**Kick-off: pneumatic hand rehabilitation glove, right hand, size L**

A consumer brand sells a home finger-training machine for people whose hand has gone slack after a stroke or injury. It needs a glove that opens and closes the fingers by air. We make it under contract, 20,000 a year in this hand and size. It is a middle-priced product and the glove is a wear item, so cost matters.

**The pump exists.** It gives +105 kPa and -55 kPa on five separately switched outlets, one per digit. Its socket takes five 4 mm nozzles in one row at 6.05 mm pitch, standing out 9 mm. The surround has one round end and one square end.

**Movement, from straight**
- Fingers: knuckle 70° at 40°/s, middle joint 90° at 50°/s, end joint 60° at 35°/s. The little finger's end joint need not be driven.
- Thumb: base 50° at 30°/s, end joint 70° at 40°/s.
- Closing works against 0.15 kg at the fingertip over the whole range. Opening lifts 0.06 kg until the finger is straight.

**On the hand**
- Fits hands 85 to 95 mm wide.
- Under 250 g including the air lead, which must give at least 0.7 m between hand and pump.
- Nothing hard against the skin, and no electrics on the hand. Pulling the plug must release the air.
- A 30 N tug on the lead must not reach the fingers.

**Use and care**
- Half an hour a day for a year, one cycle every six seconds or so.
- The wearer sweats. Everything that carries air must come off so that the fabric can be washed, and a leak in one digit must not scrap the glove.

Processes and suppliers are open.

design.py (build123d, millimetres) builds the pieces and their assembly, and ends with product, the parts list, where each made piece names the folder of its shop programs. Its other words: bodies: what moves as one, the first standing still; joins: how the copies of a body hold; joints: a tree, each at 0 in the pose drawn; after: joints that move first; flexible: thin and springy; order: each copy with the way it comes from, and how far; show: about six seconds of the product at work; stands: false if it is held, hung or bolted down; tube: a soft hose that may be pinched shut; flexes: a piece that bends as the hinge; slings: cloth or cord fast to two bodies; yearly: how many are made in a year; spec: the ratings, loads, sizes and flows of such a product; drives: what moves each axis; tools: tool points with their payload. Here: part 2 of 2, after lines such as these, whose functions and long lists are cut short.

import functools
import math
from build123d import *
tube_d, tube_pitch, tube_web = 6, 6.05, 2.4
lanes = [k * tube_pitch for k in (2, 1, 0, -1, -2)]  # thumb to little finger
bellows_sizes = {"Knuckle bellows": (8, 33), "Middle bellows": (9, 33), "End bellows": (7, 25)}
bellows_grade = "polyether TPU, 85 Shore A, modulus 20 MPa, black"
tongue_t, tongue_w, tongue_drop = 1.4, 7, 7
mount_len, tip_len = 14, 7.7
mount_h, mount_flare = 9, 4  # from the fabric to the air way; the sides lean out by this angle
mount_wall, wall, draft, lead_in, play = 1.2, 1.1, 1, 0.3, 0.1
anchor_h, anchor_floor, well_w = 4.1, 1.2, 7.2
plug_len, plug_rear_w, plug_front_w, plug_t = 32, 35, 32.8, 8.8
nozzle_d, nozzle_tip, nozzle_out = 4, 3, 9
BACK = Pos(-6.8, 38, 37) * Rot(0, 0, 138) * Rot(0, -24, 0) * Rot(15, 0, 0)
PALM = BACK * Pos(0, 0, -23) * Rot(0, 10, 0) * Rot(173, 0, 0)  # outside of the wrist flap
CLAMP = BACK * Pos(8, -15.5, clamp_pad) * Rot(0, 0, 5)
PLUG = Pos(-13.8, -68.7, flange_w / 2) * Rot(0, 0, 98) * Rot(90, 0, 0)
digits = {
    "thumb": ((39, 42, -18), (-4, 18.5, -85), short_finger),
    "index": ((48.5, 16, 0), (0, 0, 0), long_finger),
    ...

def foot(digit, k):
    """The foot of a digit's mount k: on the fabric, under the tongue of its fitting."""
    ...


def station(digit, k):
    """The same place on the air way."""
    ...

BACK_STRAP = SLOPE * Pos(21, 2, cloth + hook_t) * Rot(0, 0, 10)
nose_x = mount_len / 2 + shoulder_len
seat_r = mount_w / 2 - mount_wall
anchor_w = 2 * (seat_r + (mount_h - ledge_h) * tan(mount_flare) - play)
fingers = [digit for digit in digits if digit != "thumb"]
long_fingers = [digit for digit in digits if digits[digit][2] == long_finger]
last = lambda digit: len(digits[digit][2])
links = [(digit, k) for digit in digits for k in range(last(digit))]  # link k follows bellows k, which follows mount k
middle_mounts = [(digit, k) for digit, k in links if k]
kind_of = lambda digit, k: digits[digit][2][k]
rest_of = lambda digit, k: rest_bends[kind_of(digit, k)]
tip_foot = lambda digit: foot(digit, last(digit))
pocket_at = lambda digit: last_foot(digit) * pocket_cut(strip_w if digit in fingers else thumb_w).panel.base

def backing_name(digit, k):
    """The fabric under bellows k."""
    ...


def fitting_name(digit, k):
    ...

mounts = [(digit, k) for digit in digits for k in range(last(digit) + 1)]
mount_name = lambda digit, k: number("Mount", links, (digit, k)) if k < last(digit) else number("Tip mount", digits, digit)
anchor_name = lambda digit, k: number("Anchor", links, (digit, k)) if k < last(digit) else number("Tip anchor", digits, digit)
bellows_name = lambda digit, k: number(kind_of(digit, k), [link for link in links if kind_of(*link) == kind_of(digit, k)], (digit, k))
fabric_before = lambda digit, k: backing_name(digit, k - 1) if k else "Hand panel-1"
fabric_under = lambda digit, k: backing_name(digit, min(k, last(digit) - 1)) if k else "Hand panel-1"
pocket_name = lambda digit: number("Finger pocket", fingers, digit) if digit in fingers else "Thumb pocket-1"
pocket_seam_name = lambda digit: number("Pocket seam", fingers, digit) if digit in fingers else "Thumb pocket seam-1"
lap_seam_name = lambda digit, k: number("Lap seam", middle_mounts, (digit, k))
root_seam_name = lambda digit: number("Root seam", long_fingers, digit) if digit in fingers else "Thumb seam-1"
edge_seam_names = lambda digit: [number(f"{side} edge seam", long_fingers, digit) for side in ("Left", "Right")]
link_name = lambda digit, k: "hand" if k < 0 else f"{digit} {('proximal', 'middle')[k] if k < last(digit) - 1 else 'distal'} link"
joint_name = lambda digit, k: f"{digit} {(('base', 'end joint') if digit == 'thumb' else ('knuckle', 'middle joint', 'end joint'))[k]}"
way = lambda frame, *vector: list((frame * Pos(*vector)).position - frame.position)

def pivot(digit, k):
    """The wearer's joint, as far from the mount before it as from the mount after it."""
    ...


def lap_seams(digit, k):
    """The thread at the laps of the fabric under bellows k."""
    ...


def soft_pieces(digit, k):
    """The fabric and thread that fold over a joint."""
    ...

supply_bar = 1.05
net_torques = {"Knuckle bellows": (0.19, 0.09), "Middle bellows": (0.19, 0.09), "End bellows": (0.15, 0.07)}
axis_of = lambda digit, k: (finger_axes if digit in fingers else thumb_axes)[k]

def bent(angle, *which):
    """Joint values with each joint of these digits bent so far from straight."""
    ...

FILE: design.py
def chain_steps(digit):
    """A digit's chain is solvent-welded together along its air way, cured and leak-tested on the bench; then it slides sideways into its anchors, and the mounts snap on."""
    pushed = lambda copy, k: {"put": [copy], "from": way(foot(digit, k), 1, 0, 0), "travel": nose_x}
    steps = [step for k in range(last(digit)) for step in (pushed(bellows_name(digit, k), k), pushed(fitting_name(digit, k + 1), k + 1))]
    return [
        {"group": f"{digit} chain", "steps": [{"put": [fitting_name(digit, 0)]}, *steps]},
        {"put": [f"@{digit} chain"], "path": [way(foot(digit, 0), 0, (anchor_w + tongue_w) / 2 + play, 0), way(foot(digit, 1 if digit in fingers else 0), 0, 0, 30)]},
        *[laid(mount_name(digit, k), foot(digit, k), 1, mount_h + seat_r) for k in range(last(digit))],
        {"put": [mount_name(digit, last(digit))], "path": [way(tip_foot(digit), 0, 0, anchor_h + lead_in), way(tip_foot(digit), mount_len, 0, 0)]},
    ]


made = lambda name, material, finish, **more: {name: {"folder": name.lower().replace(" ", "_"), "material": material, "finish": finish, **more}}
each = lambda names, *words, **more: {name: piece for one in names for name, piece in made(one, *words, **more).items()}
black_cloth, orange_cloth = "#141414 fabric", "#f47a2a fabric"
thread = lambda colour: {"bought": "polyester sewing thread Tex 40", "material": "fabric", "finish": f"{colour} fabric"}
threaded = lambda *copies: {"put": list(copies), "in_place": "threaded"}
laid = lambda copy, frame, z=1, travel=20: {"put": [copy], "from": way(frame, 0, 0, z), "travel": travel}

product = {
    "name": "Pneumatic hand rehabilitation glove",
    "yearly": 20000,
    "pieces": {
        **each(["Hand panel", "Thumb gusset", "Clamp flap"], "fabric", black_cloth),
        "Binding": {"bought": "knit binding tape 14 mm", "material": "fabric", "finish": "#1c1c1c fabric"},
        **each(["Label"], "fabric", "white fabric"),
        **each(["Flap hook patch", "Strap hook patch"], "fabric", "#202020 fabric"),
        **each(["Strap", "Strap sleeve", "Knuckle backing", "Joint backing", "Fingertip backing", "Thumb tip backing"], "fabric", orange_cloth),
        **each(["Finger pocket", "Thumb pocket"], "fabric", orange_cloth, inside=black_cloth),
        **{name: thread("#b8480f") for name in (
            "Box stitch", "Palm box stitch", "Sleeve seam", "Knuckle seam", "Root seam", "Lap seam", "Thumb seam", "Little finger seam", "Left edge seam", "Right edge seam", "Pocket seam", "Thumb pocket seam")},
        **{name: thread("#303030") for name in ("Binding seam", "Cuff stitch")},
        **each(["Mount", "Tip mount", "Anchor", "Tip anchor"], "ABS", "black plastic"),
        **each(["Inlet nipple", "Joiner", "Tip plug"], "PVC", "black plastic"),
        **each(bellows_sizes, "TPU", "black plastic", flexible=True, grade=bellows_grade),
        **each(["Clamp base"], "ABS", "#262628 plastic"),
        **each(["Clamp cover"], "ABS", "#2e2e31 plastic"),
        "Clamp screw": {"bought": "TAPPING 2.2x8"},
        "Tube ribbon": {"bought": "five-tube ribbon, soft PVC air hose 6 x 3.5", "material": "PVC", "finish": "#85888a plastic", "tube": tube_d, "flexible": True},
        **each(["Plug body"], "PVC", "#4c4c52 plastic"),
        **each(["Nozzle bar"], "PVC", "#5a5a60 plastic"),
    },
    "bodies": {
        "hand": ["Hand panel-1"],
        **{link_name(d, k): [mount_name(d, k + 1), anchor_name(d, k + 1), fitting_name(d, k + 1), bellows_name(d, k), *soft_pieces(d, k), *lap_seams(d, k)] for d, k in links},
    },
    "joins": [
        # Only the laps and the seams that show have their thread drawn; the other anchors, label, flap patch, clamp flap and clamp base are sewn too
        *[[copy, "Hand panel-1", "sew"] for copy in ("Binding-1", "Flap hook patch-1", "Knuckle seam-1", "Little finger seam-1", "Cuff stitch-1", "Clamp base-1")],
        *[[copy, "Binding-1", "sew"] for copy in ("Binding seam-1", "Label-1", "Clamp flap-1", "Strap-1")],
        *[[copy, "Strap-1", "sew"] for copy in ("Strap hook patch-1", "Strap hook patch-2", "Box stitch-1", "Palm box stitch-1")],
        ["Strap sleeve-1", "Strap-1", "sew"], ["Sleeve seam-1", "Strap sleeve-1", "sew"],
        *[[backing_name(d, k), fabric_before(d, k), "sew"] for d, k in links],
        *[[copy, backing_name(d, k), "sew"] for d, k in links for copy in (*soft_pieces(d, k)[1:], *lap_seams(d, k))],
        *[[anchor_name(d, k), fabric_under(d, k), "sew"] for d, k in mounts],
        *[[anchor_name(*link), lap_seam_name(*link), "sew"] for link in middle_mounts],
        # With the mounts unclipped and the clamp opened, the air system lifts off for washing, and a whole chain pulls off its tube
        *[[mount_name(d, k), anchor_name(d, k), "snap"] for d, k in mounts],
        *[["Tube ribbon-1", fitting_name(d, 0), "press"] for d in digits],
        *[[bellows_name(d, k), fitting_name(d, k + end), "glue"] for d, k in links for end in (0, 1)],
        # The plug is PVC throughout, and solvent-welded
        ["Nozzle bar-1", "Tube ribbon-1", "glue"], ["Plug body-1", "Nozzle bar-1", "glue"], ["Plug body-1", "Tube ribbon-1", "glue"],
    ],
    # Each hinge is the wearer's joint. Straightening takes 9 to 10 mm out of a bellows, and brings its top folds together.
    # The four fingers close side by side into a fist. The thumb rests inside their curl, so it and they make way for each other.
    "joints": [{
        "name": joint_name(d, k), "type": "hinge", "on": link_name(d, k - 1), "moves": link_name(d, k), "flexes": bellows_name(d, k),
        "at": list(pivot(d, k).position), "axis": way(foot(d, k), 0, 1, 0),
        "range": [-rest_of(d, k), axis_of(d, k)[0] - rest_of(d, k)], "after": bent(0, "thumb") if d in fingers else bent(0, *fingers),
    } for d, k in links],
    "slings": [[copy, link_name(d, k - 1), link_name(d, k)] for d, k in links for copy in soft_pieces(d, k)],
    # Supply: air at +105 kPa and -55 kPa from the pump unit, which is sold apart. The glove has no electrics; pulling the plug vents it.
    # Net N m of each bellows, and in brackets what the payload asks of it:
    #             closing at rest   closing at full bend    opening at straight
    #   knuckle   0.191 (0.114)     0.093 (0.079) at 70     0.066 (0.049)
    #   middle    0.190 (0.067)     0.069 (0.065) at 90     0.064 (0.027)
    #   end       0.15  (0.019)     0.049 (0.019) at 90     0.044 (0.008)
    # Knuckle and middle are worked out for 16 mm folds and raised by 141/121, the ratio of the areas; the spring and arching of 18 mm folds are still to be worked out.
    # So are the next two figures, which are for 16 mm folds. The folds stretch by 36% at most, and TPU breaks at over 500%.
    # Against a finger that won't move, a bellows arches up by 4 to 9 mm, until its end folds bear on each other.
    # One tube feeds all the bellows of a digit, so five inputs move the thirteen joints; each is listed as a drive
    "drives": [{
        "joint": joint_name(d, k), "by": [fitting_name(d, k), bellows_name(d, k)],
        "rated": closing, "peak": closing, "opening": opening, "speed": axis_of(d, k)[1],
    } for d, k in links for closing, opening in [net_torques[kind_of(d, k)]]],
    "tools": [{"on": mount_name(d, last(d)), "at": list((tip_foot(d) * Pos(tip_len / 2 - mount_len / 2, 0)).position), "payload_kg": 0.15, "opening_kg": 0.06} for d in digits],
    # Thread is stitched in. Binding, strap and ribbon are folded or laid into place by hand.
    # The clamp flap is sewn on with the cuff, but lies turned back until the screws are in
    "order": [
        {"put": ["Hand panel-1"]},
        {"put": ["Flap hook patch-1"], "from": way(PALM, -1, 0, 0), "travel": 50},
        threaded("Binding-1"),
        threaded("Binding seam-1", "Cuff stitch-1"),
        {"put": ["Label-1"], "from": way(BACK, -1, 0, 0), "travel": 20},
        *[{"put": [backing_name(d, 0)], "from": way(foot(d, 0), 1, 0, -0.3), "travel": 25} for d in digits],
        *[laid(backing_name(d, k), foot(d, k), 1, 5) for d, k in links if k],
        threaded("Knuckle seam-1", "Little finger seam-1", *map(root_seam_name, ("thumb", *long_fingers))),
        *[threaded(*edge_seam_names(d)) for d in long_fingers],
        *[laid(anchor_name(d, k), foot(d, k), 1, 3) for d, k in mounts],
        threaded(*[lap_seam_name(*link) for link in middle_mounts]),
        *[step for d in digits for step in (laid(pocket_name(d), pocket_at(d), 1, 3), threaded(pocket_seam_name(d)))],
        {"group": "strap", "steps": [
            {"put": ["Strap-1"]}, laid("Strap hook patch-1", BACK_STRAP, -1, 3), laid("Strap hook patch-2", PALM, -1, 3), laid("Strap sleeve-1", PALM),
            threaded("Box stitch-1", "Palm box stitch-1", "Sleeve seam-1"),
        ]},
        threaded("@strap"),
        laid("Clamp base-1", CLAMP),
        *[step for d in ("thumb", *fingers[::-1]) for step in chain_steps(d)],
        threaded("Tube ribbon-1"),
        laid("Clamp cover-1", CLAMP),
        {"put": ["Clamp screw-1", "Clamp screw-2"], "from": way(CLAMP, 0, 0, -1), "travel": 10},
        threaded("Clamp flap-1"),
        {"put": ["Nozzle bar-1"], "from": way(PLUG, 1, 0, 0), "travel": 8},
        {"put": ["Plug body-1"], "from": way(PLUG, 1, 0, 0), "travel": 45},
    ],
    "show": [
        {"move": bent(0, *fingers), "seconds": 0.8},
        {"move": bent(0, "thumb"), "seconds": 0.5},
        {"move": bent(45, "index"), "seconds": 0.7},
        {"move": {**bent(0, "index"), **bent(45, "middle")}, "seconds": 0.7},
        {"move": {**bent(55, *fingers), **bent(10, "thumb")}, "seconds": 1.2},
        {"move": bent(0, *digits), "seconds": 1.2},
        {"move": bent(48, "thumb"), "seconds": 0.8},
        {"move": {joint_name(*link): 0 for link in links}, "seconds": 0.9},
    ],
    "stands": False,  # it is worn
    "spec": {
        "grams": 205,
        "loads": [{"in": f"{kind}-1", "bar": supply_bar} for kind in bellows_sizes],
        "flows": [{
            "of": "air", "bar": supply_bar, "bore": 1.6,
            "in": list((PLUG * Pos(plug_len + nozzle_out - 1, -lane, 0)).position), "out": list((station(d, last(d)) * Pos(-mount_len / 2, 0)).position),
        } for d, lane in zip(digits, lanes)],
    },
}
